**Background**

Growers with small, wet, terraced or hilly fields still spray them from knapsacks, because a tractor can't get in. Contractors who serve these growers drive from field to field in a van or pickup and work alone. They need a folding, battery-powered drone with six rotors that sprays liquid crop chemicals. The maker builds drone frames and moulds its own plastics.

**Goals**

- Carry 10 litres of spray liquid, and fly a spraying flight of 12 minutes on one charge.
- Spray at least 2 litres a minute, with 3.5 bar at the pump.
- Fold to no more than 1,000 x 900 mm in plan and 650 mm in height, standing on its own gear.
- Let one person fold and unfold it by hand, without tools.
- Take refills from a can through an opening at least 80 mm wide, with the batteries in place.

**Constraints**

- Take-off mass must not exceed 25 kg, the limit of the class in which the operators are licensed.
- The landing gear must bear a landing at three times the take-off weight.
- Pesticides, liquid fertiliser, dust and hose water reach every outside surface. The central electronics need protection to IP65.
- Parts that touch the spray liquid must withstand it for a season's daily use.
- Yearly volume is 3,000 aircraft.
- The maker's moulds have no unscrewing cores.

## Design

**What the folded size leaves for the rotors**

At 25 kg each rotor lifts 25 x 9.81 / 6 = 41 N in a hover. I size the arms for 118 N, nearly three times that, so that gusts and hard climbs stay inside the structure.

The arms have to fold, and the direction matters. If they swing sideways and close round the hub, the fold pivots lie 327 mm apart round the centre while each rotor is 375 mm from its own pivot. Every motor would run past the next pivot, and the arms would have to cross at different heights. If they drop, they hang beside the landing gear and need only ground clearance. I let them drop. The pivot is 454 mm up and the arm reaches 425 mm beyond it, which leaves just under 30 mm to the floor.

That ties rotor size to the folded box. An 800 mm rotor with the same tip gap needs 200 mm more arm. The pivots can move out by about 60 mm before the plan is full, so the aircraft must rise by 140 mm, to 725 mm. That is too tall. A 500 mm rotor fits easily but needs about 20 percent more hover power. I take 600 mm rotors on a 702 mm radius, with 102 mm between swept circles.

**Holding an arm straight**

Each arm is an aluminium stub, 35 x 1.5 mm, then a fold, then a 30 x 27 mm carbon tube. At 118 N the stub sees 118 x 515 mm = 61 N m where it leaves the hub, or 48 MPa. The carbon tube sees 41 MPa at the mouth of its socket. An aluminium outer tube would be strong enough, but weighs 116 g against 67 g. The stub stays aluminium because it takes countersunk rivet nuts.

The fold turns on an M5 bolt 26 mm under the tube's axis. Full thrust puts 118 x 0.375 = 44 N m on it. The fixed half therefore carries a half shell over the moving half, so that lift presses the two together. For the lock I compare a toggle latch with a threaded sleeve. A latch closes to one position and rattles as it wears. The sleeve screws over both half shells and ends in a cone that draws them tight, with 3 mm of travel in reserve. It needs no tool, so I choose the sleeve.

A free arm dropped from level would bring about 0.9 x 9.81 x 0.4 = 3.5 J on to its nylon stop, which I estimate is near its limit. Two friction discs between the leaf's knuckle and the cheeks therefore brake with half of the arm's 0.9 x 9.81 x 0.375 = 3.3 N m. If the hand slips, they leave 3.5 - 1.65 x 1.6 rad = 0.9 J for the stop, yet an arm whose sleeve is still open sinks and can't pass for locked. From about 60 degrees under level the hand presses it down. At a friction of 0.3 and a mean radius of 4.4 mm the discs need 1.65 / (2 x 0.3 x 0.0044) = 625 N. Two nested disc springs under the pivot's nut keep that up as the nylon creeps, and the nut is set by the arm's drag.

Both fold halves and the sleeve are moulded in 30 percent glass-filled nylon. The stresses above are only the tubes'; what the nylon stands at 118 N, wet and after many flights, has yet to be calculated and tested. With no unscrewing cores, the sleeve's inside thread is cut on a lathe.

**A hub that is also the dry box**

Two flat plates with tube clamps would make a light hub, but the electronics would then need a box of their own. One nylon tub does both jobs: 340 mm across the arm faces, 71 mm deep, with walls of about 3 mm. It is moulded in a straight pull. The six arm sockets lie across that pull, so they are cored from below and then bored. A ring nut closes a slotted collet on each stub.

A moulded ASA canopy squeezes a 3 mm foam seal to 2 mm. Cables enter through membrane grommets, or through rubber bungs from the arms, and each arm socket has a roof that keeps seepage out of the bay. The distribution board stands on low bosses on the floor. Flight controller, power module and radio sit above it on a deck. The satellite receiver stands on a mast outside.

**Drives and energy**

A 41 N hover over a 0.283 m2 disc takes about 320 W ideally, so about 450 W at 70 percent efficiency. At roughly 3,700 rpm that is 1.2 N m. The chosen outrunner gives 1.3 N m continuously and 3 N m at peak, without gears. At 6,300 rpm its peak is 1,980 W, good for about 109 N. Torque in a hover and the structure's 118 N thus have under a tenth in hand, on a guessed efficiency. A thrust stand must show whether the motor has to grow or its peak current be capped.

The motor turns on two 10 x 22 x 6 mm bearings in a turned carrier. The blades fold on 8 mm posts. A 40 g blade pulls about 0.040 x 0.127 x 660² = 2.2 kN at full speed. On a post held only at its foot, that gives about 310 MPa in bending, too much for aluminium loaded on every flight. A top plate therefore ties the two posts together. Its holes leave 0.1 mm of play, so the bolts' grip must carry the load there; that grip and the posts' fatigue still need a sum.

I estimate 3,300 W as the mean of a spraying flight, or 660 Wh in 12 minutes. Two six-cell 18 Ah packs hold 799 Wh and weigh 4.3 kg; 22 Ah packs would keep more in reserve, but weigh a kilogram more. In parallel, at 22 V, they would send 149 A through a 110 A socket; in series the mean is 74 A, and a hover at 28 kg takes 98 A. Each drive has its own 12 gauge pair through the arm, with slack for the fold.

A shorted lead can start a fire and loses its drive anyway, so each pair has a 60 A fuse on the distribution board. Full throttle takes 1,980 / 44.4 = 45 A for the shaft's power alone. Losses and the packs' sag come on top, so the current must be measured before the fuse, and the socket's 300 A peak, can be called enough. The packs are ordered with a cut-out that waits 0.1 s, so that the fuse blows before they cut off all six.

**Liquid, packs and legs**

The tank sits under the hub, near the centre, so that trim changes little as it empties. Bolted to the hub's floor, it would bury the packs or the filler. I hang it from four clamps on the legs instead. The packs lie in a well on its top, 92 mm under the hub, and slide out to the rear. The 95 mm filler mouth is on a nose in front, clear of them. The tank is rotomoulded polyethylene; its threaded necks are moulded apart and welded on.

A boom would need folds of its own. Four nozzles hang under the front and side motors instead, and the rotors' wash carries the spray down. At 3.5 bar four 015 tips pass about 2.5 litres a minute before hose losses. The suction line is 12 mm hose and the branches are 8 mm, all in push-in fittings except for barbs at pump and meter.

The legs are 20 x 1 mm aluminium tube leaning 20 degrees. At three times the weight each foot takes 184 N. With a lever of 135 mm to the bracket's mouth, the tube sees 92 MPa.

**Building and servicing it**

The hub gets its grommets, leg brackets, board and camera first, then stubs, legs and the complete tank. The tank sets its own clamps before they are tightened. Skids and hoses follow. Each arm is built on the bench, bolted on and wired. Deck, canopy, propellers and packs close the job. An arm comes off at its pivot bolt once its leads and any hose are freed. The outlet cap unscrews to free the strainer.

**Check against the brief**

- 10 litres: the tank holds them, with about a tenth more to the brim, but a full tank breaks the mass limit.
- 25 kg at take-off: missed with a full tank. The pieces come to about 16.4 kg, and I allow 0.8 kg for wires and the arms' hoses. That makes 17.2 kg dry, which leaves 7.8 litres. The supply is sized for 28 kg in all, and if the aircraft comes out that heavy, only about 7 litres are legal. The dry aircraft must come down to 25 - 10 = 15 kg. The packs can't give the 2.2 kg, as their reserve is down to 17 percent. Where else it can go has to be worked out, first at the hub, which weighs 1.1 kg, and at the six pods with their covers, 1.2 kg together; weighing must confirm it.
- 12 minutes: to be tested in flight. By my estimate it takes 660 / 799 = 83 percent of the charge.
- 2 litres a minute at 3.5 bar: about 2.5 by tip rating; to be tested with the hoses.
- Folded size: met, at about 870 x 800 x 585 mm with the arms plumb, against 1,000 x 900 x 650 mm.
- Folding without tools: met. Sleeves and foam blade holders work by hand, and an arm lifts with about 13 N at its motor, so one person is enough.
- Filling: met, 95 mm against 80 mm, with the packs in place.
- Landing at three times the weight: to be tested. On four even feet the leg tubes hold, with 92 MPa against a yield of 240 for 6061-T6; a landing on one skid, and the brackets, clamps, tees and skids, are still to be proved.
- IP65 and chemical resistance: to be tested. Solvents can swell the EPDM gaskets and polyurethane hoses; if they do, FKM and polyethylene must replace them.
- No unscrewing cores: met. Inside threads are cut after moulding. For 3,000 aircraft a year that is 15 x 3,000 = 45,000 threads, and the lathe hours aren't worked out yet.

Some weak spots remain. The arms' stops rely on the friction discs, whose grip has to be tested wet and worn, so arms must be lowered by hand. The middle two nozzles are 702 mm apart and the outer gaps are 351 mm, so evenness of the spray needs a field test; if the middle comes out thin, the front tips must be larger. The main plug is the only isolator. Pulling it at every refill would cost the satellite fix, so the satellite receiver carries an arming button. From plugging in, and again from each landing, until someone holds that button, the flight controller sends the drives no pulse, and the radio can't start a rotor while the aircraft is being filled. Before folding, the plug is pulled as well. A blown fuse leaves five rotors. That landing has to be tested, and so has a shorted lead, to show that its fuse is quicker than the packs' cut-out.

**Overweight when full**

The model that follows doesn't have the missing 2.2 kg taken out yet. That holds up its release, because a full tank can't fly legally without it.

design.py (build123d, millimetres) builds the pieces and their assembly, and ends with product, the parts list, where each made piece names the folder of its shop programs. Its other words: bodies: what moves as one, the first standing still; joins: how the copies of a body hold; joints: a tree, each at 0 in the pose drawn; stops: copies that meet at the end of a range; order: each copy with the way it comes from, and how far; show: about six seconds of the product at work; slings: cloth or cord fast to two bodies; carries: the load of its use; yearly: how many are made in a year; spec: the ratings, loads, sizes and flows of such a product; drives: what moves each axis; tools: tool points with their payload; balances: it walks, flies, swims or balances; harnesses: wires and cables with their ends, holds and runs, cut to length. Part 1 of 4:

FILE: design.py
"""Folding six-rotor crop sprayer, 10 litres, with its arms hanging for transport. The nose points to -y."""

import functools
import math
from typing import NamedTuple

from build123d import *


# Airframe
ARMS = 6
ARM_Z = 480  # the arms' plane over the floor
ROTOR_R = 702
FOLD_R, FOLD_DROP = 327, 26  # the fold's pivot: from the centre, and under the arm's axis
FOLD_LIMIT = 97
FOLDED = (96, 93, 93, 92, 94, 91)  # how far each arm hangs, anticlockwise from the one along +x
SPRAY_ARMS, MAST_ARM = (0, 3, 4, 5), 3
DRAFT, BORE_DRAFT = 1, 0.55
M3_CLEAR, M4_CLEAR, M5_CLEAR, PILOT = 3.4, 4.5, 5.5, 2.3  # PILOT: for 2.9 mm thread-forming screws
SLIT = 2  # of pinch clamps
STRETCH = 0.025  # soft boots and clips are made so much under their tube
SLIP = 0.04  # off the diameter of a turned spigot
FLANK, BACKLASH, FLANK_GAP, RELIEF = 15, 0.4, 0.04, 0.1  # trapezoidal threads of caps and sleeves
WALL_ROUND, RIB_ROUND = 1.5, 1  # inside corners of mouldings: between loaded walls, and at ribs and thin walls

# Hub, with z from the arms' plane
HUB_R, HUB_FACE, HUB_WAIST = 170, 33, (136, 76)  # the faces at the arms, their half width, and the corner between two
HUB_TOP, HUB_KNEE, HUB_BOTTOM = 23, -28, -48
HUB_WALL, HUB_FLOOR = 2.9, 3
HUB_CHAMFERS = (18, 4, 4, 18, 16, 18, 4, 4) * 2  # under each edge of the outline
SOCKET_START, SOCKET_R, SOCKET_EAVES = 89.5, 20.2, 13
SOCKET_CEILING, STUB_LEDGE = 17.2, 1.8  # a socket's roof as moulded, and the seat round the stub's end
NOSE_THREAD_END, NOSE_END = 182, 187  # the slit collet under each root cap
COLLET = (20.4, 19)  # its cone's radii
POCKET_EDGES, POCKET_DRAFT = (91, 108, 128, 147, 167.5), 0.6  # cross ribs under each socket
COLLET_SLOTS, COLLET_PITCH, COLLET_RING = 6, 6.1, (174.4, 176.6)
STUB_NUT_D, STUB_NUT_L, STUB_NUT_HEAD, STUB_NUT_SINK = 5, 9, 6, 0.3  # countersunk M3 rivet nuts, so far under the stub's skin
ROOT_SCREWS = ((104, 0), (128, 180))  # distance from the centre, and angle round the stub from the top
ROOT_BOSS_D, ROOT_BOSS_CORE = 6.6, 3.6  # of the lower screw
SCREW_SEAT = 21.5  # screw heads round a stub bear at this radius
CANOPY_SCREW_R, CANOPY_POST, WING_POST, CANOPY_HOLE = 157, 37, 35, 4.2  # a screw over each arm; the side wings lie lower
DECK_SCREW_R, DECK_Z, DECK_T = 118, 29, 2
BOARD_D, BOARD_T, BOARD_Z, BOARD_SCREW_R, BOARD_HOLE = 118, 2, -36, 52, 3.2
INLET_PITCH, INLET_HOLE, MAIN_WIRE_D = 24, 6, 7.6  # for the main leads
OUTLET_R, BRANCH_ANGLES = 38, (150, 210, 30)  # its sockets; those of pump, power module and radio lie between the arms'
BELLY_OPENING, BELLY_COVER, BELLY_SCREW = 58, (92, 76), (39, 13)
GROMMET_HOLE, GROMMET_R, GROMMET_ANGLES = 20, 78, (150, 210, 330)
MAIN_GROMMET_HOLE, CAMERA_GROMMET_HOLE, CABLE_GRIP = 16, 12, 0.2  # rubber closes on a cable by so much
PUMP_CABLE_D, SENSOR_CABLE_D, CAMERA_CABLE_D, ARM_BUNDLE_D = 4.5, 3.4, 3.8, 9.8
CAMERA_Z, CAMERA_DEPTH, CAMERA_WALL, CAMERA_SCREW = 10, 31, 2, (18, 7)
CAMERA_FOOT, CAMERA_BOSS_D, CAMERA_BACK_T = 2.4, 9.8, 1.5  # under the heads of its bolts, their bosses, and the plate that shuts it
WEB_R, WEB_TOP = 95, 12.5  # a ring of webs ties the sockets together against the arms' thrust
LAMP_X, LAMP_D, LENS_D = 34, 18, 14
TAIL_LAMP_Z, TAIL_STEM = 8, 10

# Canopy
CROWN, DOME_R, CANOPY_WALL = 73, 450, 2.2
CANOPY_STEPS = ((56, 63, 4), (112, 119, 6))  # creases: from x, to x, and how far the skin beyond lies under the crown's
CANOPY_FLUTE, CANOPY_FLUTE_DEPTH = ((78.5, 126), (74, 30), (83, 30)), 0.7  # a tapering crease ahead of each rear screw
SEAL_T, SEAL_GAP = 3, 2  # free and squeezed
SEAL_WASHER_T = 0.5
BELLY_SEAL_T, BELLY_SEAL_GAP, BELLY_SEAL_W = 1.5, 1, 5

# Arm, with x from the fold's pivot; for the stub and root cap from the hub's centre, and for the pod's rivet from the rotor's axis
STUB_D, STUB_WALL, STUB_START, STUB_L = 35, 1.5, 92, 224
STUB_BORE, BORE_END = STUB_D + 0.2, STUB_START - 0.3
TUBE_D, TUBE_WALL, TUBE_START, TUBE_L = 30, 1.5, 5, 321
TUBE_BORE = TUBE_D + 0.1
BUNG_SQUEEZE = 0.5  # on the radius, in the socket's end wall
RIVET_D, RIVET_HOLE, RIVET_GRIP, LEAF_RIVET_X, POD_RIVET_X = 3.2, 3.3, 4.85, 39, -62  # a rivet at each end keys the tube
CAP_START, CAP_L, CAP_D = 171.2, 18.8, 54  # 1.2 of take-up closes the collet by 0.6
ROOT_START, ROOT_END, ROOT_R = -58, -8, 21
FLANGE_START, FLANGE_END, FLANGE_TOP = 2, 14, 24
LOCK_THREAD_END, CONE_START, SHELL_END = 33, 49, 59
CONE_SLOPE = 0.11
LEAF_START, LEAF_END, LEAF_R, LEAF_CORE_R = 1, 61, 18.1, 18.3
CHEEK_IN, CHEEK_OUT, CHEEK_BOSS = 18.15, 22.5, 22.9
FRICTION_DISC_D, FRICTION_DISC_T = 11.6, 0.8  # they brake a falling arm
PIVOT_WASHER_T, PIVOT_SPRING_H = 1, 1.1  # under the pivot's nut; the springs as squeezed
PIVOT_BORE, TAIL_L, TAIL_W, STOP_DROP, STOP_W = 5.1, 22, 4, 21.3, 14  # the tail lands flat on a pad under the socket
STRUT_X, STRUT_T, STRUT_FOOT_ARC = FLANGE_END - 0.1, 4.4, 100  # the strut that braces the tail against the leaf's socket
HINGE_SCREW_X, HINGE_SCREW_ANGLE, FLANGE_SCREW_Y = (-47, -19), 45, 14
SLEEVE_D, SLEEVE_BORE, SLEEVE_L, SLEEVE_TRAVEL = 52, 30.4, 56, 60
TAKE_UP = 3  # left in a tight sleeve: 0.33 of radius for scatter and wear of the cone
SLEEVE_SEAT = FLANGE_END + TAKE_UP
SLEEVE_THREAD_L, SLEEVE_SHOULDER = 24, LEAF_END - FLANGE_END + 0.6
HOLDER_T, HOLDER_OFF = 20, 30
CLIP_R, CLIP_W, STUB_HOSE_DROP, LEG_HOSE_GAP = 226, 8, 27, 20
HOSE_TIE_X, LEG_TIE_Z = 200, 345  # cable ties along a carbon tube and up a leg
MAST_R, MAST_D, MAST_WALL, MAST_FOOT, MAST_L = 201, 12, 1, 22, 66
PUCK_D, PUCK_H, SEAT_T = 62, 14.3, 2.5

# Drive, with z along the rotor's axis from the tube's axis
POD_R, POD_TOP, POD_BOTTOM, POD_ROOF = 35, 22, -19, 3
POD_NECK, POD_NOSE, POD_CLAMP_END, POD_CLAMP_R = -49, 42, -89, 18
POD_PINCH_X, POD_PINCH_Y, POD_EAR = (-82, -70), 20, 7
COVER_SCREWS = ((-30, 20.5), (-30, -20.5), (23, 19.5), (23, -19.5))
COVER_T, FIN_H, FIN_PITCH = 2.5, 5, 6
POD_LENS = (14, 9)  # half its width and height
PHASE_HOLE_X, PHASE_HOLE_W, PHASE_PITCH, PHASE_TAIL_D, WINDOW_Z = 26.5, 6.4, 4.6, 3.4, -6
WEEP_X, WEEP_D = (38.6, -45), 2  # the cover drains at both ends
CARRIER_PILOT, CARRIER_WEB, CARRIER_FLANGE, CARRIER_FLANGE_T, CARRIER_SCREW_R = 26, 20, 44, 4.5, 18.5
BEARING_BORE, BEARING_D, BEARING_W, BEARING_RACE = 10, 22, 6, 13.8  # 6900
BEARING_SEAT = BEARING_D - 0.01  # M7
CARRIER_BOTTOM, CARRIER_TOP = POD_TOP - POD_ROOF, 46
STATOR_D, STATOR_H, STATOR_BORE, STATOR_Z, SLOTS, POLES = 62, 15, 28, 30, 24, 28
END_TURNS = 2.5  # the windings stand out so far at each end of the stack
RING_D, RING_BORE, RING_Z, RING_TOP = 69, 66.4, 24, 50
BELL_UNDER, BELL_TOP, BELL_HUB_D, BELL_BOSS_D, YOKE_Z = 48.5, 52, 13.6, 32, 55
BELL_VENT_R, BELL_VENT_D, BELL_VENTS = 24, 6, 6
SHAFT_PRESS, SHAFT_HEAD_D, SHAFT_HEAD_H, SHAFT_END = BEARING_BORE + 0.03, 13, 2, 16
GROOVE_D, GROOVE_W, CIRCLIP_T = 9.6, 1.1, 1  # DIN 471 10 x 1
YOKE_T, YOKE_R, YOKE_END_R, YOKE_SCREW_X, PLATE_T = 4, 15, 10, 10.5, 3
BLADE_PIVOT, BLADE_L, WASHER_T = 21, 279, 0.8
EYE_D, EYE_RIM, EYE_BOSS, EYE_T = 26, 6, 16, 8  # the eye, its thickness, and a boss round its bush
# Each blade turns in a bush on a post. The top plate is bolted down hard on the posts' shoulders, and a wave spring sets the friction
POST_D, POST_FIT, SPIGOT_D, SPIGOT_H, EYE_BORE, WAVE_GAP = 8, 0.03, 6, 2.6, 10, 1.8
PLATE_Z = YOKE_Z + YOKE_T + WAVE_GAP + EYE_T + 2 * WASHER_T
BLADE_Z = PLATE_Z - WASHER_T - EYE_T / 2
BLADE_SWING = (210, 228)  # from its folded place until its trailing edge meets a yoke screw, or its leading edge the top plate
# Blade sections: distance from the pivot, leading edge, trailing edge, thickness, angle (223 mm of pitch from 55 on); the shank's also have their own camber and edge
CAMBER, TRAILING_EDGE = 0.04, 0.6
BLADE_ROWS = (
    (3, 11.5, -11.5, 5.4, 0, 0, 2.9), (16, 11.5, -11.5, 5.4, 3, 0, 2.6), (33, 15, -20, 5.3, 19, 0.02, 1.2), (55, 21, -29, 4.8, 24), (80, 22, -30, 4.2, 19.5),
    (110, 21, -28, 3.7, 15), (145, 19, -25, 3.2, 12), (180, 17, -22, 2.8, 10), (215, 14, -19, 2.3, 8.5),
    (245, 11, -16, 1.9, 7.5), (267, 8, -14, 1.6, 7), (BLADE_L, 3, -12, 1.3, 7),
)
ESC_SIZE = (48, 30, 16)
NOZZLE_SCREW_Y, NOZZLE_PORT, NOZZLE_L = 18.5, (-27, 0, -32), 183

# Landing gear
SKID_X, SKID_Z, SKID_L = 266, 15, 500
LEG_D, LEG_WALL, LEG_L, LEG_Y, LEG_LEAN, LEG_START = 20, 1, 420, 67, 20, 14
LEG_BORE, FITTING_D = LEG_D + 0.1, 27
PAD_L, PAD_END = 70, 4
TEE_H, TEE_L, TEE_EAR_Z, TEE_CROTCH, TEE_BOSS = 52, 44, 43, (16.5, 17), 8
EAR_OFFSET, EAR_D, EAR_HALF = 17, 9, 5.5
CLAMP_Z, CLAMP_L, SOCKET_CLAMP_Z = 262, 26, 365
LUG_H, LUG_FLOOR = 13.5, 4
BRACKET_T, BRACKET_L, BRACKET_BOLT, BRACKET_FLAT = 3.5, 50, 36, 14
BRACKET_SCREWS = ((-27, 0), (1, 19.5), (1, -19.5))

# Tank, with z from the floor: 10 litres, and a tenth more to the brim
TANK_WALL, TANK_EDGE_R = 3, 12
TANK_TOP, WELL_Z, CHANNEL_Z, TANK_FLOOR, SUMP_Z = 312, 280, 189, 178, 138
PUMP_EDGE, PUMP_SLOPE, PUMP_ALONG = 112, 15, 40  # the floor rises behind this edge, and carries the pump
# Facets: for each bearing from +x, the profile as (distance from the centre, height); mirrored to -x
TANK_FACETS = {
    0: ((56, 178), (164, 210), (171, 220), (170, 242), (120, 312)),
    -23: ((150, 200), (198, 220), (197, 238), (152, 312)),
    -54: ((160, 190), (207, 226), (206, 244), (176, 312)),
    -90: ((160, 178), (215, 226), (212, 258), (158, 312)),
    20: ((140, 198), (189, 218), (188, 236), (130, 312)),
    54: ((170, 194), (195, 220), (194, 238), (136, 312)),
    90: ((188, 198), (195, 226), (194, 250), (136, 312)),
}
SUMP_FACETS = {
    0: ((32, 138), (154, 204), (154, 222)), -25: ((76, 138), (146, 202), (146, 222)), -54: ((150, 160), (182, 206), (182, 222)),
    -90: ((130, 138), (186, 196), (186, 222)), 90: ((-70, 138), (28, 160), (40, 190), (40, 222)),
}
WELL_FACETS = {0: ((100, WELL_Z), (103, TANK_TOP)), -45: ((153, WELL_Z), (156, TANK_TOP)), -90: ((130, WELL_Z), (133, TANK_TOP))}  # the packs' well drains to the rear
CHANNEL_FACETS = {0: ((23, 178), (15, CHANNEL_Z)), -90: ((-10, 178), (-18, CHANNEL_Z)), 90: ((102, 178), (94, CHANNEL_Z))}  # a groove along the floor
FLUTE_Z, FLUTE_L, FLUTE_R, FLUTE_DEPTH = 148.8, 60, 11, 3  # and one across the sump
EAR_X, EAR_TOP, EAR_BOTTOM, EAR_HOLE, NOTCH_X, NOTCH_W = 156, 238, 218, 9, 140, 40
FILLER_Y, FILLER_Z, FILLER_TILT, FILLER_H, NOSE_R = -222, 310, 12, 20, 68
FILLER_MOUTH, OUTLET_MOUTH, FILLER_HOLE, OUTLET_HOLE = 95, 28, 100, 34  # in the necks, and in the tank under them
NECK_FLANGE, NECK_FLANGE_T = 5, 2.2
CHIN = ((195, 190), (286, 268))  # the nose's underside
FILLER_CAP_D, FILLER_SKIRT, CAP_T, STUD_D = 117, 20, 3, 12
STUD_TOP, VALVE_STEM = 6.5, 2
GASKET_T, GASKET_GAP, SPONGE_T, SPONGE_GAP = 2, 1.7, 4, 2.8  # the outlet's and the filler's, free and squeezed
STRAP_T, STRAP_W, STRAP_FOOT, STRAP_BOW, STRAP_BEND = 2, 16, -17, 26, 13  # the bow is 20 of slack
OUTLET_Y, OUTLET_CAP_D, OUTLET_H, OUTLET_SKIRT, OUTLET_BOSS = -100, 48, 22, 18, 9
PORT_D, PORT_PITCH = 16.66, 1.337  # G3/8
INSERT_D, INSERT_L, TRAY_LIFT = 7, 10, 2  # the tray's inserts stand proud, so that the straps pass under it
BUSH_D, BUSH_FLANGE = 8.6, 3
TRAY_W, TRAY_FRONT, TRAY_REAR, TRAY_T = 186, -124, 156, 2
TRAY_BREAK = 0.3  # off the edges that hands, packs and straps meet
TRAY_SCREWS = ((70, -114), (-70, -114), (40, 147), (-40, 147))
PACK_SIZE, PACK_Y, PACK_STRAP_Y, PACK_STRAP_W = (91, 206, 56), 38, (-35, 95), 20  # the packs in their place
PUMP_SCREW, PUMP_AXIS, PUMP_PORT_Y = (38, 22), 27, -42
PUMP_HOLE = 5.6  # in its foot, under thick, wide washers: room for the scatter of the tank's inserts
WIDE_WASHER_D, WIDE_WASHER_BORE, WIDE_WASHER_T = 12, 4.3, 1.6  # DIN 7349 M4
MAIN_HOSE, BRANCH_HOSE = (12, 9), (8, 6)  # outside and bore
REACH, GRIP, ELBOW_X = 27, 16, 88  # push-in fittings: centre to mouth, and how far the hose goes in

# Electronics on the deck
CONTROLLER_SIZE, POWER_MODULE_SIZE, RADIO_SIZE = (48, 72.6, 22.8), (34.4, 53.4, 14.5), (44, 58, 14)
POWER_MODULE_X, RADIO_X, DECK_SLOT_Y = -56, 60, 76
AERIAL_SIZE, AERIAL_Z = (10, 42, 1), -2

PHASE_AMPS = 20  # 1.3 N m at 180 KV
# Supply: amps in a hover with ten litres aboard, 28 kg, for each drive, for pump, power module and radio, and in all
VOLTS, DRIVE_AMPS, BRANCH_AMPS, MAIN_AMPS = 44.4, 16, (1.4, 0.2, 0.35), 98

CUT, COMMON = Mode.SUBTRACT, Mode.INTERSECT
INSIDE, OUTSIDE = 1, -1
UP = (Align.CENTER, Align.CENTER, Align.MIN)
X, Y, Z = Vector(1, 0, 0), Vector(0, 1, 0), Vector(0, 0, 1)


def tan(degrees):
    return math.tan(math.radians(degrees))


def drafted(radius, depth, draft=BORE_DRAFT):
    """The radius at the mouth of a moulded bore."""
    return radius + depth * tan(draft)


def polar(radius, degrees):
    return radius * math.cos(math.radians(degrees)), radius * math.sin(math.radians(degrees))


def corners(x, y):
    return [(x, y), (-x, y), (-x, -y), (x, -y)]


def facing(origin, way):
    return Plane(Vector(origin), z_dir=Vector(way))


def level(z, x=0, y=0):
    return Plane((x, y, z), x_dir=X, z_dir=Z)


class CapThread(NamedTuple):
    """d: over the neck's crests; overlap and play are radial; start: where the neck's ridge begins in a tight cap."""

    d: float
    pitch: float
    overlap: float
    play: float
    start: float
    turns: int = 2
    run_out: float = 30  # degrees of the chamfers on which the cap's thread ends blunt

    @property
    def minor(self):
        return self.d / 2 - self.overlap

    @property
    def major(self):
        return self.d / 2 + self.play

    @property
    def neck(self):
        return self.minor - self.play

    def ridge(self, radius, wider=0):
        """A point on the ridge's flank, as (radius, half width)."""
        return radius, (self.pitch - BACKLASH) / 4 + wider / 2 + ((self.d - self.overlap) / 2 - radius) * tan(FLANK)


ROOT_THREAD, LOCK_THREAD = CapThread(45, 3, 1.5, 0.2, 1.2), CapThread(45, 5, 1.5, 0.2, 0.2, 3)
FILLER_THREAD, OUTLET_THREAD = CapThread(109, 5, 2, 0.6, -18, run_out=45), CapThread(41, 4, 1.5, 0.3, -15.6)

ARM_ANGLES = [360 / ARMS * k for k in range(ARMS)]
DIAGONALS, SIDES = (60, 120, 240, 300), (0, 180)
LEG_UP = Z.rotate(Axis.Y, -LEG_LEAN)
CANOPY_SEATS = [level(z, *polar(CANOPY_SCREW_R, a)) for angles, z in ((DIAGONALS, CANOPY_POST), (SIDES, WING_POST)) for a in angles]
DECK_SCREWS = [polar(DECK_SCREW_R, a) for a in DIAGONALS]
BOARD_SCREWS = [polar(BOARD_SCREW_R, a + 30) for a in ARM_ANGLES]
CARRIER_SCREWS = [polar(CARRIER_SCREW_R, a) for a in (60, 180, 300)]
HUB_END = Vector(HUB_R, HUB_FACE).rotate(Axis.Z, 60).Y  # nose and tail walls
FILLER = Pos(0, FILLER_Y, FILLER_Z) * Rot(FILLER_TILT, 0, 0)
OUTLET_FOOT = Pos(0, OUTLET_Y, SUMP_Z) * Rot(180, 0, 0)
OUTLET = OUTLET_FOOT * Pos(0, 0, OUTLET_H)
CAP_SEAT = FILLER_H + SPONGE_GAP  # the filler cap's sealing face over the foot of its neck
PUMP = Pos(0, PUMP_EDGE, TANK_FLOOR) * Rot(PUMP_SLOPE, 0, 0) * Pos(0, PUMP_ALONG, 0) * Rot(0, 180, 0)
STRAP_SEAT = FILLER * Pos(0, -NOSE_R, STRAP_FOOT) * Rot(90, 0, 0)


def on_facet(facets, bearing, z, across):
    """A pair of seats on one of the tank's facets, at a height and so far to each side of its middle."""
    profile = facets[bearing if bearing in facets else 180 - bearing]
    (d0, z0), (d1, z1) = next(stretch for stretch in zip(profile, profile[1:]) if z < stretch[1][1])
    face = Rot(0, 0, bearing) * Pos(d0 + (d1 - d0) * (z - z0) / (z1 - z0), 0, z) * Rot(0, math.degrees(math.atan2(z1 - z0, d0 - d1)), 0)
    return [face * Pos(0, side * across) for side in (1, -1)]


# Marks for spare inserts (facets, bearing, height, half spacing): pockets across the pull would lock the mould
INSERT_MARKS = (
    *[(SUMP_FACETS, bearing, z, 21) for bearing in (0, 180) for z in (168, 192)],
    *[(SUMP_FACETS, 90, FLUTE_Z + dz, 16) for dz in (-4.6, 4.6)], (SUMP_FACETS, -90, 166, 33), (SUMP_FACETS, -90, 184, 33),
    *[(TANK_FACETS, 90, z, 39) for z in (215, 238, 267)],
)
TRAY_SEATS = [Pos(x, y, WELL_Z + TRAY_LIFT) for x, y in TRAY_SCREWS]
INSERT_SEATS = [
    *TRAY_SEATS,
    *[PUMP * Pos(x, y) for x, y in corners(*PUMP_SCREW)],
    STRAP_SEAT,
    *[Pos(x, 78 + y, TANK_FLOOR) * Rot(180, 0, 0) for x, y in corners(39, 25)],  # for a ground radar
]


# ---------------------------------------------------------------- features, each used inside a BuildPart


def spin(profile, plane=Plane.XY, arc=360, mode=Mode.ADD):
    """Revolves (radius, height) points about the plane's normal; a third size rounds that corner."""
    with BuildSketch(Plane(plane.origin, x_dir=plane.x_dir, z_dir=-plane.y_dir)) as section:
        Polygon(*[point[:2] for point in profile], align=None)
        for r, z, radius in (point for point in profile if len(point) == 3):
            fillet(section.vertices().sort_by_distance((r, z, 0))[0], radius)
    revolve(section.sketch, Axis(plane.origin, plane.z_dir), arc, mode=mode)


def rod(d, start, end, plane=Plane.XY, taper=0, mode=Mode.ADD):
    """A round boss or hole along the plane's normal, d across at its start and narrowing toward its end."""
    spin([(0, start), (d / 2, start), (d / 2 - abs(end - start) * tan(taper), end), (0, end)], plane, mode=mode)


def bored(d, start, end, plane=Plane.XY, mode=CUT):
    """A drilled hole along the plane's normal, with the drill's 118 degree point beyond its end."""
    spin([(0, start), (d / 2, start), (d / 2, end), (0, end + math.copysign(d / 2 / tan(59), end - start))], plane, mode=mode)


def helical_bead(profile, pitch, start, turns, plane):
    """A right-hand thread from (radius, half width) pairs that end at its crest; it starts over the plane's x axis."""
    *flank, (crest, half) = profile
    with BuildPart(mode=Mode.PRIVATE) as turn:
        with BuildLine() as path:
            Helix(pitch, pitch, crest)
        with BuildSketch(Plane.XZ) as section:
            Polygon(*[(r, -w) for r, w in flank], (crest + 0.03, -half), (crest - 0.03, half), *reversed(flank), align=None)
        sweep(section.sketch, path.wire(), is_frenet=True)
    add([plane * Pos(0, 0, start + k * pitch) * turn.part for k in range(turns)])


def neck_thread(thread, cap):
    """cap: the plane of the cap when it is tight."""
    helical_bead([thread.ridge(thread.neck - 0.2), thread.ridge(thread.d / 2)], thread.pitch, thread.start, thread.turns, cap)


def groove_start(thread, before):
    """Where a cap's groove last crosses its x axis before that height; it lies against the ridge's loaded flank."""
    middle = thread.start + BACKLASH / 2 - FLANK_GAP
    return middle - math.ceil((middle - before) / thread.pitch) * thread.pitch


def cap_thread(thread, mouth, end):  # cut on a lathe
    """The groove from a cap's chamfered mouth into a chamfered relief one pitch wide."""
    start, relief = groove_start(thread, mouth - thread.pitch / 2), end - thread.pitch
    wide, clear = thread.major + RELIEF, thread.minor - 1
    lead = (wide - clear) * tan(thread.run_out)
    with BuildPart(mode=Mode.PRIVATE) as groove:
        helical_bead([thread.ridge(r, BACKLASH) for r in (thread.minor - 0.2, thread.major)], thread.pitch, start, math.ceil((end - start) / thread.pitch - 0.5), Plane.XY)
        split(bisect_by=level(relief + 0.1), keep=Keep.BOTTOM)
    spin([(0, mouth), (wide, mouth), (clear, mouth + lead), (clear, relief - lead), (wide, relief), (wide, end), (0, end)], mode=CUT)
    add(groove.part, mode=CUT)


def pad(points, start, end, plane=Plane.XY, radius=0, mode=Mode.ADD):
    """Extrudes a polygon, with rounded corners if a radius is given."""
    with BuildSketch(plane.offset(start)) as outline:
        Polygon(*points, align=None)
        if radius:
            fillet(outline.vertices(), radius)
    extrude(outline.sketch, end - start, dir=plane.z_dir, mode=mode)


def inset(points, by):
    """An anticlockwise polygon with its edges moved inward, all alike or each by its own size."""
    by = by if isinstance(by, (list, tuple)) else [by] * len(points)
    lines = []
    for a, b, move in zip(points, [*points[1:], points[0]], by):
        inward = Z.cross(Vector(b) - Vector(a)).normalized()
        lines.append((inward, inward.dot(Vector(a)) + move))
    return [((c * n.Y - d * m.Y) / m.cross(n).Z, (d * m.X - c * n.X) / m.cross(n).Z) for (m, c), (n, d) in zip([lines[-1], *lines], lines)]


def stack(points, levels, plane=Plane.XY, mode=Mode.ADD):
    """Lofts a polygon through (height, inset) levels: drafted walls and chamfers."""
    sections = []
    for height, by in levels:
        with BuildSketch(plane.offset(height)) as section:
            Polygon(*inset(points, by), align=None)
        sections.append(section.sketch)
    loft(sections, ruled=True, mode=mode)


def walls(points, levels, plane=Plane.XY, mode=Mode.ADD):
    """A stack knitted from plane faces, so that the fillets between them are true cylinders."""
    rings = [[plane.from_local_coords((x, y, height)) for x, y in inset(points, by)] for height, by in levels]
    sides = [(low[k - 1], low[k], high[k], high[k - 1]) for low, high in zip(rings, rings[1:]) for k in range(len(points))]
    add(Solid(Shell([Face(Wire.make_polygon(outline)) for outline in (rings[0][::-1], *sides, rings[-1])])), mode=mode)


def cell(points, mouth, end):
    """The room between moulded ribs: drafted from its mouth toward its end, with rounded corners."""
    with BuildPart(mode=Mode.PRIVATE) as room:
        with BuildSketch(level(mouth)):
            Polygon(*points, align=None)
        extrude(amount=abs(end - mouth), taper=POCKET_DRAFT)
        fillet(room.edges().filter_by(Plane.XY, reverse=True), RIB_ROUND)
    add(room.part if end > mouth else room.part.mirror(level(mouth)))


def sharp_edges(part, kind, least=42):
    """The INSIDE or OUTSIDE corners of a part, at which its skin turns by so many degrees or more."""
    met, found = {}, ShapeList()
    for face in part.faces():
        for edge in face.edges():
            normal = face.normal_at(edge @ 0.5)
            other = met.setdefault(edge, normal)
            if other.get_angle(normal) > least and kind * other.cross(normal).dot(edge % 0.5) > 0:
                found.append(edge)
    return found


def oblong(x0, x1, y0, y1):
    return [(x0, y0), (x1, y0), (x1, y1), (x0, y1)]


def ribbed(count, root, tip):
    """The outline of a grip with ribs all round."""
    return [polar(r, 360 / count * (k + part)) for k in range(count) for r, part in ((root, 0.1), (tip, 0.22), (tip, 0.68), (root, 0.8))]


def both_sides(half):
    """A polygon from its +x half, which is listed toward +y."""
    return [*half, *[(-x, y) for x, y in reversed(half)]]


def round_stub(x, angle):
    """Where a screw's head bears on a socket round the stub."""
    return Pos(x, 0, 0) * Rot(angle, 0, 0) * Pos(0, 0, SCREW_SEAT)


def make_tube(d, wall, length):
    with BuildPart() as tube:
        with BuildSketch():
            Circle(d / 2)
            Circle(d / 2 - wall, mode=CUT)
        extrude(amount=length)
    return tube.part


# ---------------------------------------------------------------- hub and canopy


def hub_outline():
    near, far = (tuple(Vector(HUB_R, side * HUB_FACE).rotate(Axis.Z, 60))[:2] for side in (-1, 1))
    quarter = [(HUB_R, HUB_FACE), HUB_WAIST, near, far]
    rear = both_sides(quarter)
    whole = [*rear, *[(-x, -y) for x, y in rear]]
    return [whole[-1], *whole[:-1]]


HUB_SKIN = [(HUB_BOTTOM, HUB_CHAMFERS), (HUB_KNEE, 0.7), (0, 0), (HUB_TOP, 0.5)]
HUB_ROOM = [(HUB_BOTTOM + HUB_FLOOR, [0.88 * c + HUB_WALL for c in HUB_CHAMFERS]), (HUB_KNEE + 1, HUB_WALL + 0.6), (HUB_TOP + 1, HUB_WALL)]
SOCKET_ROOM = both_sides([(19, HUB_BOTTOM - 2), (19, SOCKET_EAVES - 3), (12, SOCKET_CEILING)])  # under a socket's roof, as (y, z)
WALL_SEAT = HUB_END - HUB_WALL - 0.2  # the camera's nuts bear here inside the nose wall
# Holes through the nose and tail walls: x, the wall's side, z, diameter
WALL_HOLES = [(CAMERA_SCREW[0], -1, CAMERA_SCREW[1], M3_CLEAR), (-CAMERA_SCREW[0], -1, CAMERA_SCREW[1], M3_CLEAR), (0, -1, CAMERA_Z, CAMERA_GROMMET_HOLE), (0, 1, TAIL_LAMP_Z, TAIL_STEM)]


# The sockets are milled and bored after moulding
def socket_block():
    """One socket as a solid, from inside the hub's floor into its wall."""
    foot = HUB_BOTTOM + 1
    side = [(SOCKET_START - 0.8, foot - 0.5), (HUB_R - HUB_CHAMFERS[0] - 1, foot - 0.5), (HUB_R - 2, HUB_KNEE), (HUB_R - 2, HUB_TOP), (SOCKET_START + 0.4, HUB_TOP)]
    with BuildPart() as block:
        pad(both_sides([(SOCKET_R + 0.7, foot), (SOCKET_R - 0.1, SOCKET_EAVES), (12, SCREW_SEAT)]), SOCKET_START - 2, HUB_R, Plane.YZ)
        pad(side, -30, 30, Plane.XZ, mode=COMMON)
    return block.part


def socket_pockets():
    """The cells between the ribs under one socket. They reach up to its roof, which shuts the bay, and drain what seeps in along the stub; boring leaves the ribs as its cradle."""
    screw, boss, half_rib, mouth = ROOT_SCREWS[1][0], 1, 0.75, HUB_BOTTOM - 1
    drafted = [(mouth, half_rib), (SCREW_SEAT, half_rib + (SCREW_SEAT - mouth) * tan(POCKET_DRAFT))]
    with BuildPart() as pockets:
        for x0, x1 in zip(POCKET_EDGES, POCKET_EDGES[1:]):
            middle = oblong(x0 + boss if x0 == screw else x0, x1 - boss if x1 == screw else x1, -5.6, 5.6)
            for plan in (oblong(x0, x1, -19, -5.6), middle, oblong(x0, x1, 5.6, 19)):
                walls(plan, drafted)
        pad(SOCKET_ROOM, SOCKET_START, HUB_R, Plane.YZ, mode=COMMON)
        walls(oblong(SOCKET_START, STUB_START + STUB_LEDGE, -SOCKET_R, SOCKET_R), [(-SOCKET_R, 0), (SCREW_SEAT, -0.45)], mode=CUT)
        fillet([edge for edge in sharp_edges(pockets.part, OUTSIDE, 25) if edge.center().Z > HUB_BOTTOM], RIB_ROUND)
        rod(ROOT_BOSS_D, -SCREW_SEAT, SCREW_SEAT, level(0, screw), -BORE_DRAFT, CUT)
        rod(7.6, mouth, -SCREW_SEAT, level(0, screw), 0.7)
        rod(ROOT_BOSS_CORE, -SCREW_SEAT, SOCKET_CEILING, level(0, screw), BORE_DRAFT)
    return pockets.part


def socket_nose(drilled):
    """The threaded nose outside the wall, blended into it. Boring turns its fins into the fingers of a collet."""
    neck, skirt = ROOT_THREAD.neck, HUB_TOP - 0.1
    with BuildPart() as slots:
        for k in range(COLLET_SLOTS):
            y = (k - (COLLET_SLOTS - 1) / 2) * COLLET_PITCH
            window = oblong(HUB_R, COLLET_RING[0], y - 1.7, y + 1.7)
            if k in (0, COLLET_SLOTS - 1):  # beside the cheeks that carry the cap's pull
                cell(window, -HUB_TOP, 0)
            else:
                walls(window, [(-HUB_TOP, 0), (0, 0.25)])
            cell(oblong(COLLET_RING[1], NOSE_END + 3, y - 1.7, y + 1.7), -HUB_TOP, 0)  # between two fingers
        mirror(about=Plane.XY)
    with BuildPart() as nose:
        spin([
            (0, HUB_R - 2.5), (skirt, HUB_R - 2.5), (skirt, HUB_R - 0.6), (neck, HUB_R + 0.4, WALL_ROUND),
            (neck, NOSE_THREAD_END - 0.8), (COLLET[0], NOSE_THREAD_END), (COLLET[1], NOSE_END), (0, NOSE_END),
        ], Plane.YZ)
        for half in (Z, -Z):
            split(bisect_by=facing(NOSE_END * X, X + half * tan(DRAFT)).offset(-0.1), keep=Keep.BOTTOM)
        if drilled:
            rod(STUB_BORE, BORE_END, NOSE_END, Plane.YZ, mode=CUT)
        neck_thread(ROOT_THREAD, Plane(CAP_START * X, x_dir=-Z, z_dir=X))
        add(slots.part, mode=CUT)
    return nose.part


def hub_tub():
    """Floor, walls, solid sockets and webs, with the corners between them rounded, and the bosses."""
    floor, block = HUB_BOTTOM + HUB_FLOOR, socket_block()
    with BuildPart() as inside:
        for end in (Plane.XY, Plane.XY.rotated((0, 0, 180))):  # the floor is raised over its waffle at nose and tail
            walls(both_sides([(16, 82), (47, 136)]), [(floor - 1, 0), (floor + 8, 0.3)], end)
        for angle in ARM_ANGLES:
            walls(oblong(WEB_R - 1.7, WEB_R + 1.7, -33, 33), [(floor - 1, 0), (WEB_TOP, 0.6)], Plane.XY.rotated((0, 0, angle + 30)))
        with PolarLocations(0, ARMS):
            add(block)
    with BuildPart() as tub:
        walls(hub_outline(), HUB_SKIN)
        walls(hub_outline(), HUB_ROOM, mode=CUT)
        add(inside.part)
        fillet([edge for edge in sharp_edges(tub.part, INSIDE, 25) if edge.center().Z < 0], WALL_ROUND)
        fillet([edge for edge in sharp_edges(tub.part, INSIDE, 25) if edge.center().Z > SOCKET_EAVES], RIB_ROUND)
        for x, y in BOARD_SCREWS:
            rod(7.4, floor - 1, BOARD_Z, level(0, x, y), DRAFT)
        for x, y in corners(*BELLY_SCREW):
            rod(7.4, floor - 1, floor + 6.5, level(0, x, y), DRAFT)
    return tub.part


def canopy_post(top):
    with BuildPart() as post:
        rod(8.4, SCREW_SEAT, top, level(0, CANOPY_SCREW_R), BORE_DRAFT)
        spin([(0, SCREW_SEAT), (1.8, SCREW_SEAT), (2, top - 5), (2, top), (0, top)], level(0, CANOPY_SCREW_R), mode=CUT)  # for an M3 heat-set insert
    return post.part


def make_hub(drilled=True):
    floor = HUB_BOTTOM + HUB_FLOOR
    tub, nose, pockets = hub_tub(), socket_nose(drilled), socket_pockets()
    post, wing_post = canopy_post(CANOPY_POST), canopy_post(WING_POST)
    with BuildPart() as deck_post:
        rod(6.2, SCREW_SEAT, DECK_Z, level(0, DECK_SCREW_R), BORE_DRAFT)
    with BuildPart() as hollows:  # of one socket
        for x, angle in ROOT_SCREWS:
            rod(M3_CLEAR, -4.1, 1, Plane(round_stub(x, angle)))
        if drilled:
            rod(STUB_BORE, BORE_END, NOSE_END, Plane.YZ)
            rod(TUBE_D, SOCKET_START - 8, STUB_START, Plane.YZ)
        add(pockets)
    with BuildPart() as openings:  # of floor, walls and bosses
        for x, y in BOARD_SCREWS:
            rod(PILOT, floor, BOARD_Z, level(0, x, y))
        for x, y in DECK_SCREWS:
            rod(PILOT, DECK_Z - 10, DECK_Z, level(0, x, y))
        for x, y in corners(*BELLY_SCREW):
            rod(PILOT, HUB_BOTTOM, floor + 4.5, level(0, x, y))
        pad(corners(BELLY_OPENING / 2, BELLY_OPENING / 2), HUB_BOTTOM, floor, radius=8)
        pad(inset(corners(BELLY_OPENING / 2, BELLY_OPENING / 2), -BELLY_SEAL_W - 0.5), HUB_BOTTOM, HUB_BOTTOM + BELLY_SEAL_GAP, radius=8)
        for angle in GROMMET_ANGLES:
            rod(GROMMET_HOLE, HUB_BOTTOM, floor, level(0, *polar(GROMMET_R, angle)))
        for seat in LEG_HEADS:
            for x, y in BRACKET_SCREWS:
                rod(M4_CLEAR, 0, HUB_FLOOR, Plane(Pos(0, 0, -ARM_Z) * seat * Pos(x, y)))
        for x, side, z, d in WALL_HOLES if drilled else ():
            rod(d, -5, 1, facing((x, side * HUB_END, z), side * Y))
    with BuildPart() as waffle:
        for y0, y1, near, far in ((84, 101, 15, 24.5), (101, 118, 24.5, 34), (118, 134, 34, 43.5)):
            walls([(0, y0), (near, y0), (far, y1), (0, y1)], [(HUB_BOTTOM - 1, 0.8), (HUB_BOTTOM + 8, 1)])
        walls(oblong(-33, 33, WEB_R - 1.7, WEB_R + 1.7), [(HUB_BOTTOM - 1, 0.5), (floor + 8, 0.2)], mode=CUT)  # the web runs on through it
        fillet(waffle.edges().filter_by_position(Axis.Z, HUB_BOTTOM, 0), WALL_ROUND)
        mirror(about=Plane.YZ)
        mirror(about=Plane.XZ)

    def at_arms(part, angles=ARM_ANGLES):
        return [part.rotate(Axis.Z, angle, transform=True) for angle in angles]

    with BuildPart() as hub:
        add([tub, *at_arms(post, DIAGONALS), *at_arms(wing_post, SIDES), *at_arms(deck_post.part, DIAGONALS)])
        add([openings.part, waffle.part, *at_arms(hollows.part)], mode=CUT)
        add(at_arms(nose))
    return hub.part


def canopy_body(by):
    """The dome with its raised middle band and lowered wings, trimmed to the hub's outline; by: how far under the skin."""
    centre, rim = CROWN - DOME_R, HUB_TOP + SEAL_GAP

    def skin(x, drop):
        return x, centre + math.sqrt((DOME_R - drop - by) ** 2 - x * x)

    (a, b, first), (c, d, second) = [(x0 - by / 4, x1 - by / 4, drop) for x0, x1, drop in CANOPY_STEPS]
    edge = HUB_R + 10
    with BuildPart() as dome:
        with BuildSketch(Plane.XZ) as section:
            with BuildLine():
                ThreePointArc(skin(-a, 0), skin(0, 0), skin(a, 0))
                for s in (1, -1):
                    Line(skin(s * a, 0), skin(s * b, first))
                    ThreePointArc(skin(s * b, first), skin(s * (b + c) / 2, first), skin(s * c, first))
                    Line(skin(s * c, first), skin(s * d, second))
                    ThreePointArc(skin(s * d, second), skin(s * (d + edge) / 2, second), skin(s * edge, second))
                    Line(skin(s * edge, second), (s * edge, 0))
                Line((-edge, 0), (edge, 0))
            make_face()
        axis = Axis((0, 0, centre), X)
        revolve(section.sketch.rotate(axis, -30), axis, 60)
        stack(hub_outline(), [(rim - by, 0.4 + by - by * tan(3)), (rim + 5, 0.65 + by), (CROWN + 2, 22 + 1.1 * by)], mode=COMMON)
    return dome.part


def make_canopy():
    skin, under_skin, inside = (canopy_body(by) for by in (0, CANOPY_FLUTE_DEPTH, CANOPY_WALL))
    rim = HUB_TOP + SEAL_GAP
    with BuildPart() as room:
        add(inside)
        eaves = [edge for edge in sharp_edges(room.part, OUTSIDE, 25) if edge.center().Z > rim and edge.geom_type != GeomType.CIRCLE and abs((edge % 0.5).Z) < 0.8]
        fillet(eaves, WALL_ROUND)
        for seat in CANOPY_SEATS:
            rod(10.5, 0, 9, seat, -8, CUT)
    with BuildPart() as flutes:
        for side in (1, -1):
            pad([(side * x, y) for x, y in CANOPY_FLUTE], CANOPY_POST, CROWN)
        add(under_skin, mode=CUT)
    with BuildPart() as canopy:
        add(skin)
        stack(oblong(-15, 15, HUB_END - 2, HUB_END + 1.5), [(rim, 0), (rim + 4, 0.3)])  # the brow over the tail lamp
        add([room.part, flutes.part], mode=CUT)
        for seat in CANOPY_SEATS:
            rod(7.5, 2, 9, seat, -8, CUT)
            rod(CANOPY_HOLE, -4, 2, seat, mode=CUT)
            rod(9.5, 0, -4, seat, -8, CUT)
    return canopy.part


def seal_outlines():
    return inset(hub_outline(), 0.2), inset(hub_outline(), 4)


def make_canopy_seal():
    outer, inner = seal_outlines()
    with BuildPart() as seal:
        pad(outer, 0, SEAL_T)
        pad(inner, 0, SEAL_T, mode=CUT)
    return seal.part


def make_belly_seal():
    with BuildPart() as seal:
        with BuildSketch():
            RectangleRounded(BELLY_OPENING + 2 * BELLY_SEAL_W, BELLY_OPENING + 2 * BELLY_SEAL_W, 8)
            RectangleRounded(BELLY_OPENING, BELLY_OPENING, 8, mode=CUT)
        extrude(amount=BELLY_SEAL_T)
    return seal.part


def make_deck():
    with BuildPart() as deck:
        with BuildSketch() as plan:
            Polygon(*both_sides([(68, -113), (88, -45), (88, 45), (68, 113)]), align=None)
            fillet(plan.vertices(), 8)
            with Locations((0, DECK_SLOT_Y), (0, -DECK_SLOT_Y)):
                RectangleRounded(116, 40, 10, mode=CUT)  # leads come up here
            with Locations(*DECK_SCREWS):
                Circle(M3_CLEAR / 2, mode=CUT)
        extrude(amount=DECK_T)
    return deck.part


def make_belly_cover():
    with BuildPart() as cover:
        with BuildSketch():
            RectangleRounded(*BELLY_COVER, 8)
            with GridLocations(1, INLET_PITCH, 1, 2):
                Circle(MAIN_GROMMET_HOLE / 2, mode=CUT)
            with Locations(*corners(*BELLY_SCREW)):
                Circle(M3_CLEAR / 2, mode=CUT)
        extrude(amount=HUB_FLOOR)
    return cover.part


def make_distribution_board():
    with BuildPart() as board:
        with BuildSketch():
            Circle(BOARD_D / 2)
            with Locations(*BOARD_SCREWS):
                Circle(BOARD_HOLE / 2, mode=CUT)
            with GridLocations(1, INLET_PITCH, 1, 2):
                Circle(INLET_HOLE / 2, mode=CUT)
        extrude(amount=BOARD_T)
    return board.part


CAMERA_OUTLINE = both_sides([(45, -21), (54, -10), (54, 8), (43, 20)])


def make_camera_housing():
    """A cup whose z points forward from the hub's nose wall, and whose y points up."""
    front = CAMERA_DEPTH - CAMERA_WALL
    bosses = [level(0, side * CAMERA_SCREW[0], CAMERA_SCREW[1] - CAMERA_Z) for side in (1, -1)]
    with BuildPart() as room:
        stack(CAMERA_OUTLINE, [(0, CAMERA_WALL), (front, 2.5 + CAMERA_WALL)])
        fillet(room.edges().filter_by_position(Axis.Z, 1, CAMERA_DEPTH), RIB_ROUND)
        for boss in bosses:
            rod(CAMERA_BOSS_D, front, 0, boss, 0.6, CUT)
            fillet(room.edges(Select.LAST).filter_by(GeomType.CIRCLE).sort_by(Axis.Z)[-1], RIB_ROUND / 2)  # the lamp's flange lies next to it
    with BuildPart() as housing:
        stack(CAMERA_OUTLINE, [(0, 0), (1.6, 0.03), (front, 2.5), (CAMERA_DEPTH, 4)])
        stack(oblong(-17, 17, 17, 21), [(0, 0), (front - 8, 1.8)])  # the brow
        add(room.part, mode=CUT)
        for side, boss in zip((1, -1), bosses):
            stack(oblong(side * 31 - 12, side * 31 + 12, -14.5, -12), [(CAMERA_DEPTH, 0), (CAMERA_DEPTH + 3, 0.4)])  # glare shield
            rod(LAMP_D + 3, CAMERA_DEPTH, CAMERA_DEPTH + 1, level(0, side * LAMP_X), 20)
            rod(LAMP_D + 0.2, front, CAMERA_DEPTH + 1, level(0, side * LAMP_X), mode=CUT)
            rod(6, CAMERA_FOOT, CAMERA_DEPTH, boss, -0.6, CUT)
            rod(M3_CLEAR, 0, CAMERA_FOOT, boss, mode=CUT)
        rod(LENS_D + 0.2, front, CAMERA_DEPTH, mode=CUT)
    return housing.part


def make_camera_back():
    """Cemented into the housing's rim, which stands higher than the hub's wall."""
    with BuildPart() as back:
        with BuildSketch() as plan:
            Polygon(*inset(CAMERA_OUTLINE, CAMERA_WALL + 0.15), align=None)
            fillet(plan.vertices(), RIB_ROUND)
            Circle(CAMERA_GROMMET_HOLE / 2 + 3, mode=CUT)
            with Locations(*[(side * CAMERA_SCREW[0], CAMERA_SCREW[1] - CAMERA_Z) for side in (1, -1)]):
                Circle(CAMERA_BOSS_D / 2 - 0.2, mode=CUT)
        extrude(amount=CAMERA_BACK_T)
    return back.part


MAST_EAR_Y = STUB_D / 2 + 7


def make_mast_clamp(drilled=True):
    with BuildPart() as clamp:
        spin([(0, -7), (20.8, -7), (21, 0), (20.8, 7), (0, 7)], Plane.YZ)
        spin([(0, 15), (6.5, 15), (8.5, MAST_FOOT), (8.5, MAST_FOOT + 17), (7.5, MAST_FOOT + 18), (0, MAST_FOOT + 18)])
        pad(oblong(-4.5, 4.5, 15, MAST_EAR_Y + 4.5), -EAR_HALF, EAR_HALF, radius=4)
        rod(STUB_BORE, -9, 9, Plane.YZ, mode=CUT)
        rod(MAST_D + 0.05, MAST_FOOT, MAST_FOOT + 18, taper=-BORE_DRAFT, mode=CUT)
        pad(oblong(-9, 9, 0, 40), -SLIT / 2, SLIT / 2, mode=CUT)
        if drilled:
            rod(M3_CLEAR, -EAR_HALF, EAR_HALF, level(0, 0, MAST_EAR_Y), mode=CUT)
    return clamp.part


def make_puck_seat():
    with BuildPart() as seat:
        spin([(0, 0), (MAST_D / 2 + 0.05, 0), (MAST_D / 2 + 0.18, -12), (8.2, -12), (8.5, -1), (9.5, 0), (22, 0), (22, SEAT_T), (0, SEAT_T)])
    return seat.part


# ---------------------------------------------------------------- arm

HINGE_SEATS = [round_stub(x, side * HINGE_SCREW_ANGLE) for x in HINGE_SCREW_X for side in (1, -1)]
# The stub's rivet nuts, from its inner end
STUB_SEATS = [*[round_stub(x - STUB_START, angle) for x, angle in ROOT_SCREWS], *[Pos(FOLD_R - STUB_START, 0, 0) * seat for seat in HINGE_SEATS]]
PIVOT = Plane((0, 0, -FOLD_DROP), x_dir=X, z_dir=-Y)
UNDERSIDE = Plane((0, 0, 0), x_dir=-Y, z_dir=X)  # half turns from here lie under the arm's axis
FLANGE_MID = (FLANGE_START + FLANGE_END) / 2
NUT_TOP = Pos(0, 0, STUB_D / 2 - STUB_NUT_SINK - SCREW_SEAT)
LEAF_RIVET, POD_RIVET = Pos(LEAF_RIVET_X, 0, -LEAF_CORE_R) * Rot(180, 0, 0), Pos(POD_RIVET_X, 0, POD_CLAMP_R)
STUB_PLUG, BUNDLE_BORE = (STUB_D / 2 - STUB_WALL) * (1 + STRETCH), (ARM_BUNDLE_D - CABLE_GRIP) / 2  # radii


def nut_head(bottom, top):
    """The outside of a rivet nut with its 90 degree head, whose top lies at 0."""
    return [(STUB_NUT_D / 2, bottom), (STUB_NUT_D / 2, (STUB_NUT_D - STUB_NUT_HEAD) / 2), (STUB_NUT_HEAD / 2 + top, top)]


def make_stub():
    with BuildPart() as stub:
        rod(STUB_D, 0, STUB_L, Plane.YZ)
        rod(STUB_D - 2 * STUB_WALL, 0, STUB_L, Plane.YZ, mode=CUT)
        for seat in STUB_SEATS:
            spin([(0, -4), *nut_head(-4, 1), (0, 1)], Plane(seat * NUT_TOP), mode=CUT)
    return stub.part


def make_arm_bung():
    """Seals in the socket's end wall, shuts the stub's inner end and grips the arm's leads, which are potted to a round collar there; z runs into the stub from its end."""
    neck, tip = TUBE_D / 2 + BUNG_SQUEEZE, TUBE_D / 2 - 0.2
    with BuildPart() as bung:  # the knife slit that lets the leads in is left out
        spin([(BUNDLE_BORE + 0.1, -5.5), (STUB_D / 2, -5.5), (STUB_D / 2, -3), (neck, -3), (neck, 0.2), (STUB_PLUG, 1.5), (STUB_PLUG, 4), (tip, 6), (12.5, 6), (12, -2.5), (BUNDLE_BORE, -2.5)])
    return bung.part


def make_fold_bush():
    """Plugs a stub's outer end, and holds the leads in its middle, clear of the rivet nuts; z runs into the stub."""
    with BuildPart() as bush:  # the knife slit that lets the leads in is left out
        spin([(BUNDLE_BORE + 1, -1), (STUB_PLUG - 0.7, -1), (STUB_PLUG - 0.4, 0), (STUB_PLUG, 0.6), (STUB_PLUG, 3), (STUB_PLUG - 1, 4.5), (13.8, 4.5), (13.5, 2.2), (BUNDLE_BORE, 2.2), (BUNDLE_BORE + 0.05, 0)])
    return bush.part

def make_root_cap(turned=True):
    """A ring nut whose cone closes the hub's collet on the stub."""
    thread, cone, bore = NOSE_THREAD_END - CAP_START, NOSE_END - CAP_START, ROOT_THREAD.minor
    lip = cone + CAP_START - HUB_R
    with BuildPart() as cap:
        spin([(0, 0), (CAP_D / 2, 0), (CAP_D / 2, 2), (25.6, 2.5), (25.2, 13), (22.5, CAP_L), (0, CAP_L)])
        stack(ribbed(36, 24.6, CAP_D / 2 - 0.2), [(1, 0), (13, 0.2)])
        closing = COLLET[0] + (COLLET[1] - COLLET[0]) * (lip - thread) / (cone - thread)
        spin([(0, 0), (drafted(bore, thread), 0), (bore, thread), (COLLET[0], thread), (closing, lip), (STUB_D / 2 + 0.3, lip), (STUB_D / 2 + 0.4, CAP_L), (0, CAP_L)], mode=CUT)
        if turned:
            cap_thread(ROOT_THREAD, 0, thread)
    return cap.part


def lock_thread(side, *stem):
    """The half of the sleeve's three turns that lies on that side of the arm's axis."""
    thread, lead_in = LOCK_THREAD, -90  # it starts where the halves meet
    with BuildPart() as ridges:
        helical_bead([*stem, thread.ridge(thread.neck - 0.2), thread.ridge(thread.d / 2)], thread.pitch, thread.start + lead_in / 360 * thread.pitch, thread.turns, Plane(SLEEVE_SEAT * X, x_dir=(-Z).rotate(Axis.X, lead_in), z_dir=X))
        split(bisect_by=facing((0, 0, 0), side))
    return ridges.part


def half_shell(plane, bore, root):
    """Half of the spigot that the lock sleeve screws on: the thread's neck, a land, then the cone that it draws shut."""
    land, tip = LOCK_THREAD.neck, shell_radius(SHELL_END - 0.3)
    step = [(root, LOCK_THREAD_END - 0.5), (land, LOCK_THREAD_END)] if root < land else []
    spin([(bore, FLANGE_END), (root, FLANGE_END), *step, (land, CONE_START), (tip, SHELL_END - 0.3), (tip - 0.3, SHELL_END), (bore, SHELL_END)], plane, 180)


def shell_radius(x):
    return LOCK_THREAD.neck - CONE_SLOPE * (x - CONE_START)


def make_hinge_root(drilled=True):
    """The fixed half of the fold: a socket on the stub, two cheeks, and the upper half shell."""
    shoulder, ridges = STUB_START + STUB_L - FOLD_R, lock_thread(Z)
    seam = [(ROOT_R - depth, ROOT_START + x) for depth, x in ((0, 4.6), (0.3, 5), (0, 5.4))]
    with BuildPart() as root:
        spin([(0, ROOT_START), (ROOT_R - 1, ROOT_START), (ROOT_R, ROOT_START + 1), *seam, (ROOT_R, ROOT_END - 0.3), (0, ROOT_END)], Plane.YZ)
        spin([(0, ROOT_END - 1), (ROOT_R, ROOT_END - 1), (ROOT_R, FLANGE_END), (0, FLANGE_END)], Plane.YZ, 180)
        half_shell(Plane.YZ, 0, LOCK_THREAD.neck)
        add(ridges)
        stack([(-15.5, 0), (-13.5, -17), (ROOT_END - 0.4, -17), (ROOT_END - 0.2, 0)], [(-ROOT_R - 0.5, 0.25), (0, 0), (ROOT_R + 0.5, 0.25)], Plane.XZ)  # ties the cheeks to the socket
        stack(oblong(-TAIL_L - 1, ROOT_END - 0.8, -STOP_W / 2, STOP_W / 2), [(-STUB_D / 2, 0), (-STOP_DROP, 0.2)])  # the stop's pad
        with BuildPart() as flange:
            stack(oblong(FLANGE_START, FLANGE_END, -CHEEK_OUT, CHEEK_OUT), [(0, 0), (FLANGE_TOP, 0.4)])
            for y0, y1 in ((-10.5, -1), (1, 10.5), (17.5, 20.5), (-20.5, -17.5)):
                stack(oblong(FLANGE_START + 2.5, FLANGE_END - 2.5, y0, y1), [(FLANGE_TOP, 0), (11, 0.25)], mode=CUT)
        for side in (1, -1):
            with BuildSketch(Plane.XZ.offset(side * CHEEK_IN)):
                with BuildLine():
                    arc = CenterArc((0, -FOLD_DROP), 7.5, 195, 150)
                    Polyline(arc @ 1, (FLANGE_END - 0.1, 0.8), (0.1 - FLANGE_END, 0.8), arc @ 0)
                make_face()
            extrude(amount=CHEEK_OUT - CHEEK_IN, dir=-side * Y, taper=2)
            for pocket in ([(-9.5, -3), (-5.5, -17), (-3, -17), (-5.5, -3)], [(-3.5, -3), (-1, -17), (1, -17), (3.5, -3)], [(5.5, -3), (3, -17), (5.5, -17), (9.5, -3)]):  # a fan of ribs
                stack(pocket, [(side * CHEEK_OUT, 0), (side * (CHEEK_OUT - 1.2), 0.15)], Plane.XZ, CUT)
            rod(11, side * CHEEK_OUT, side * CHEEK_BOSS, PIVOT, 10)
            rod(PILOT, FLANGE_TOP - 8, FLANGE_TOP, level(0, FLANGE_MID, side * FLANGE_SCREW_Y), mode=CUT)
        for seat in HINGE_SEATS:
            rod(6.5, 0, -2, Plane(seat), -47)
        for side in (1, -1):  # an oval pad between each pair of screws
            with BuildSketch(Plane(round_stub(sum(HINGE_SCREW_X) / 2, side * HINGE_SCREW_ANGLE))):
                SlotOverall(13, 7)
            extrude(amount=-2, taper=-47)
        # The bore: lead-in, the stub's seat and shoulder, the rib that the leaf butts on, and the leaf's room
        spin([(0, ROOT_START), (STUB_BORE / 2 + 0.6, ROOT_START), (STUB_BORE / 2 - 0.1, ROOT_START + 0.7), (STUB_BORE / 2 - 0.6, shoulder), (16.3, shoulder), (16.1, LEAF_START - 0.1), (CHEEK_IN, LEAF_START - 0.1), (CHEEK_IN, SHELL_END), (0, SHELL_END)], Plane.YZ, mode=CUT)
        if drilled:
            bored(STUB_BORE, ROOT_START, shoulder, Plane.YZ)
            for seat in HINGE_SEATS:
                rod(M3_CLEAR, -6, 0, Plane(seat), mode=CUT)
            rod(PIVOT_BORE, -CHEEK_BOSS, CHEEK_BOSS, PIVOT, mode=CUT)
    return root.part
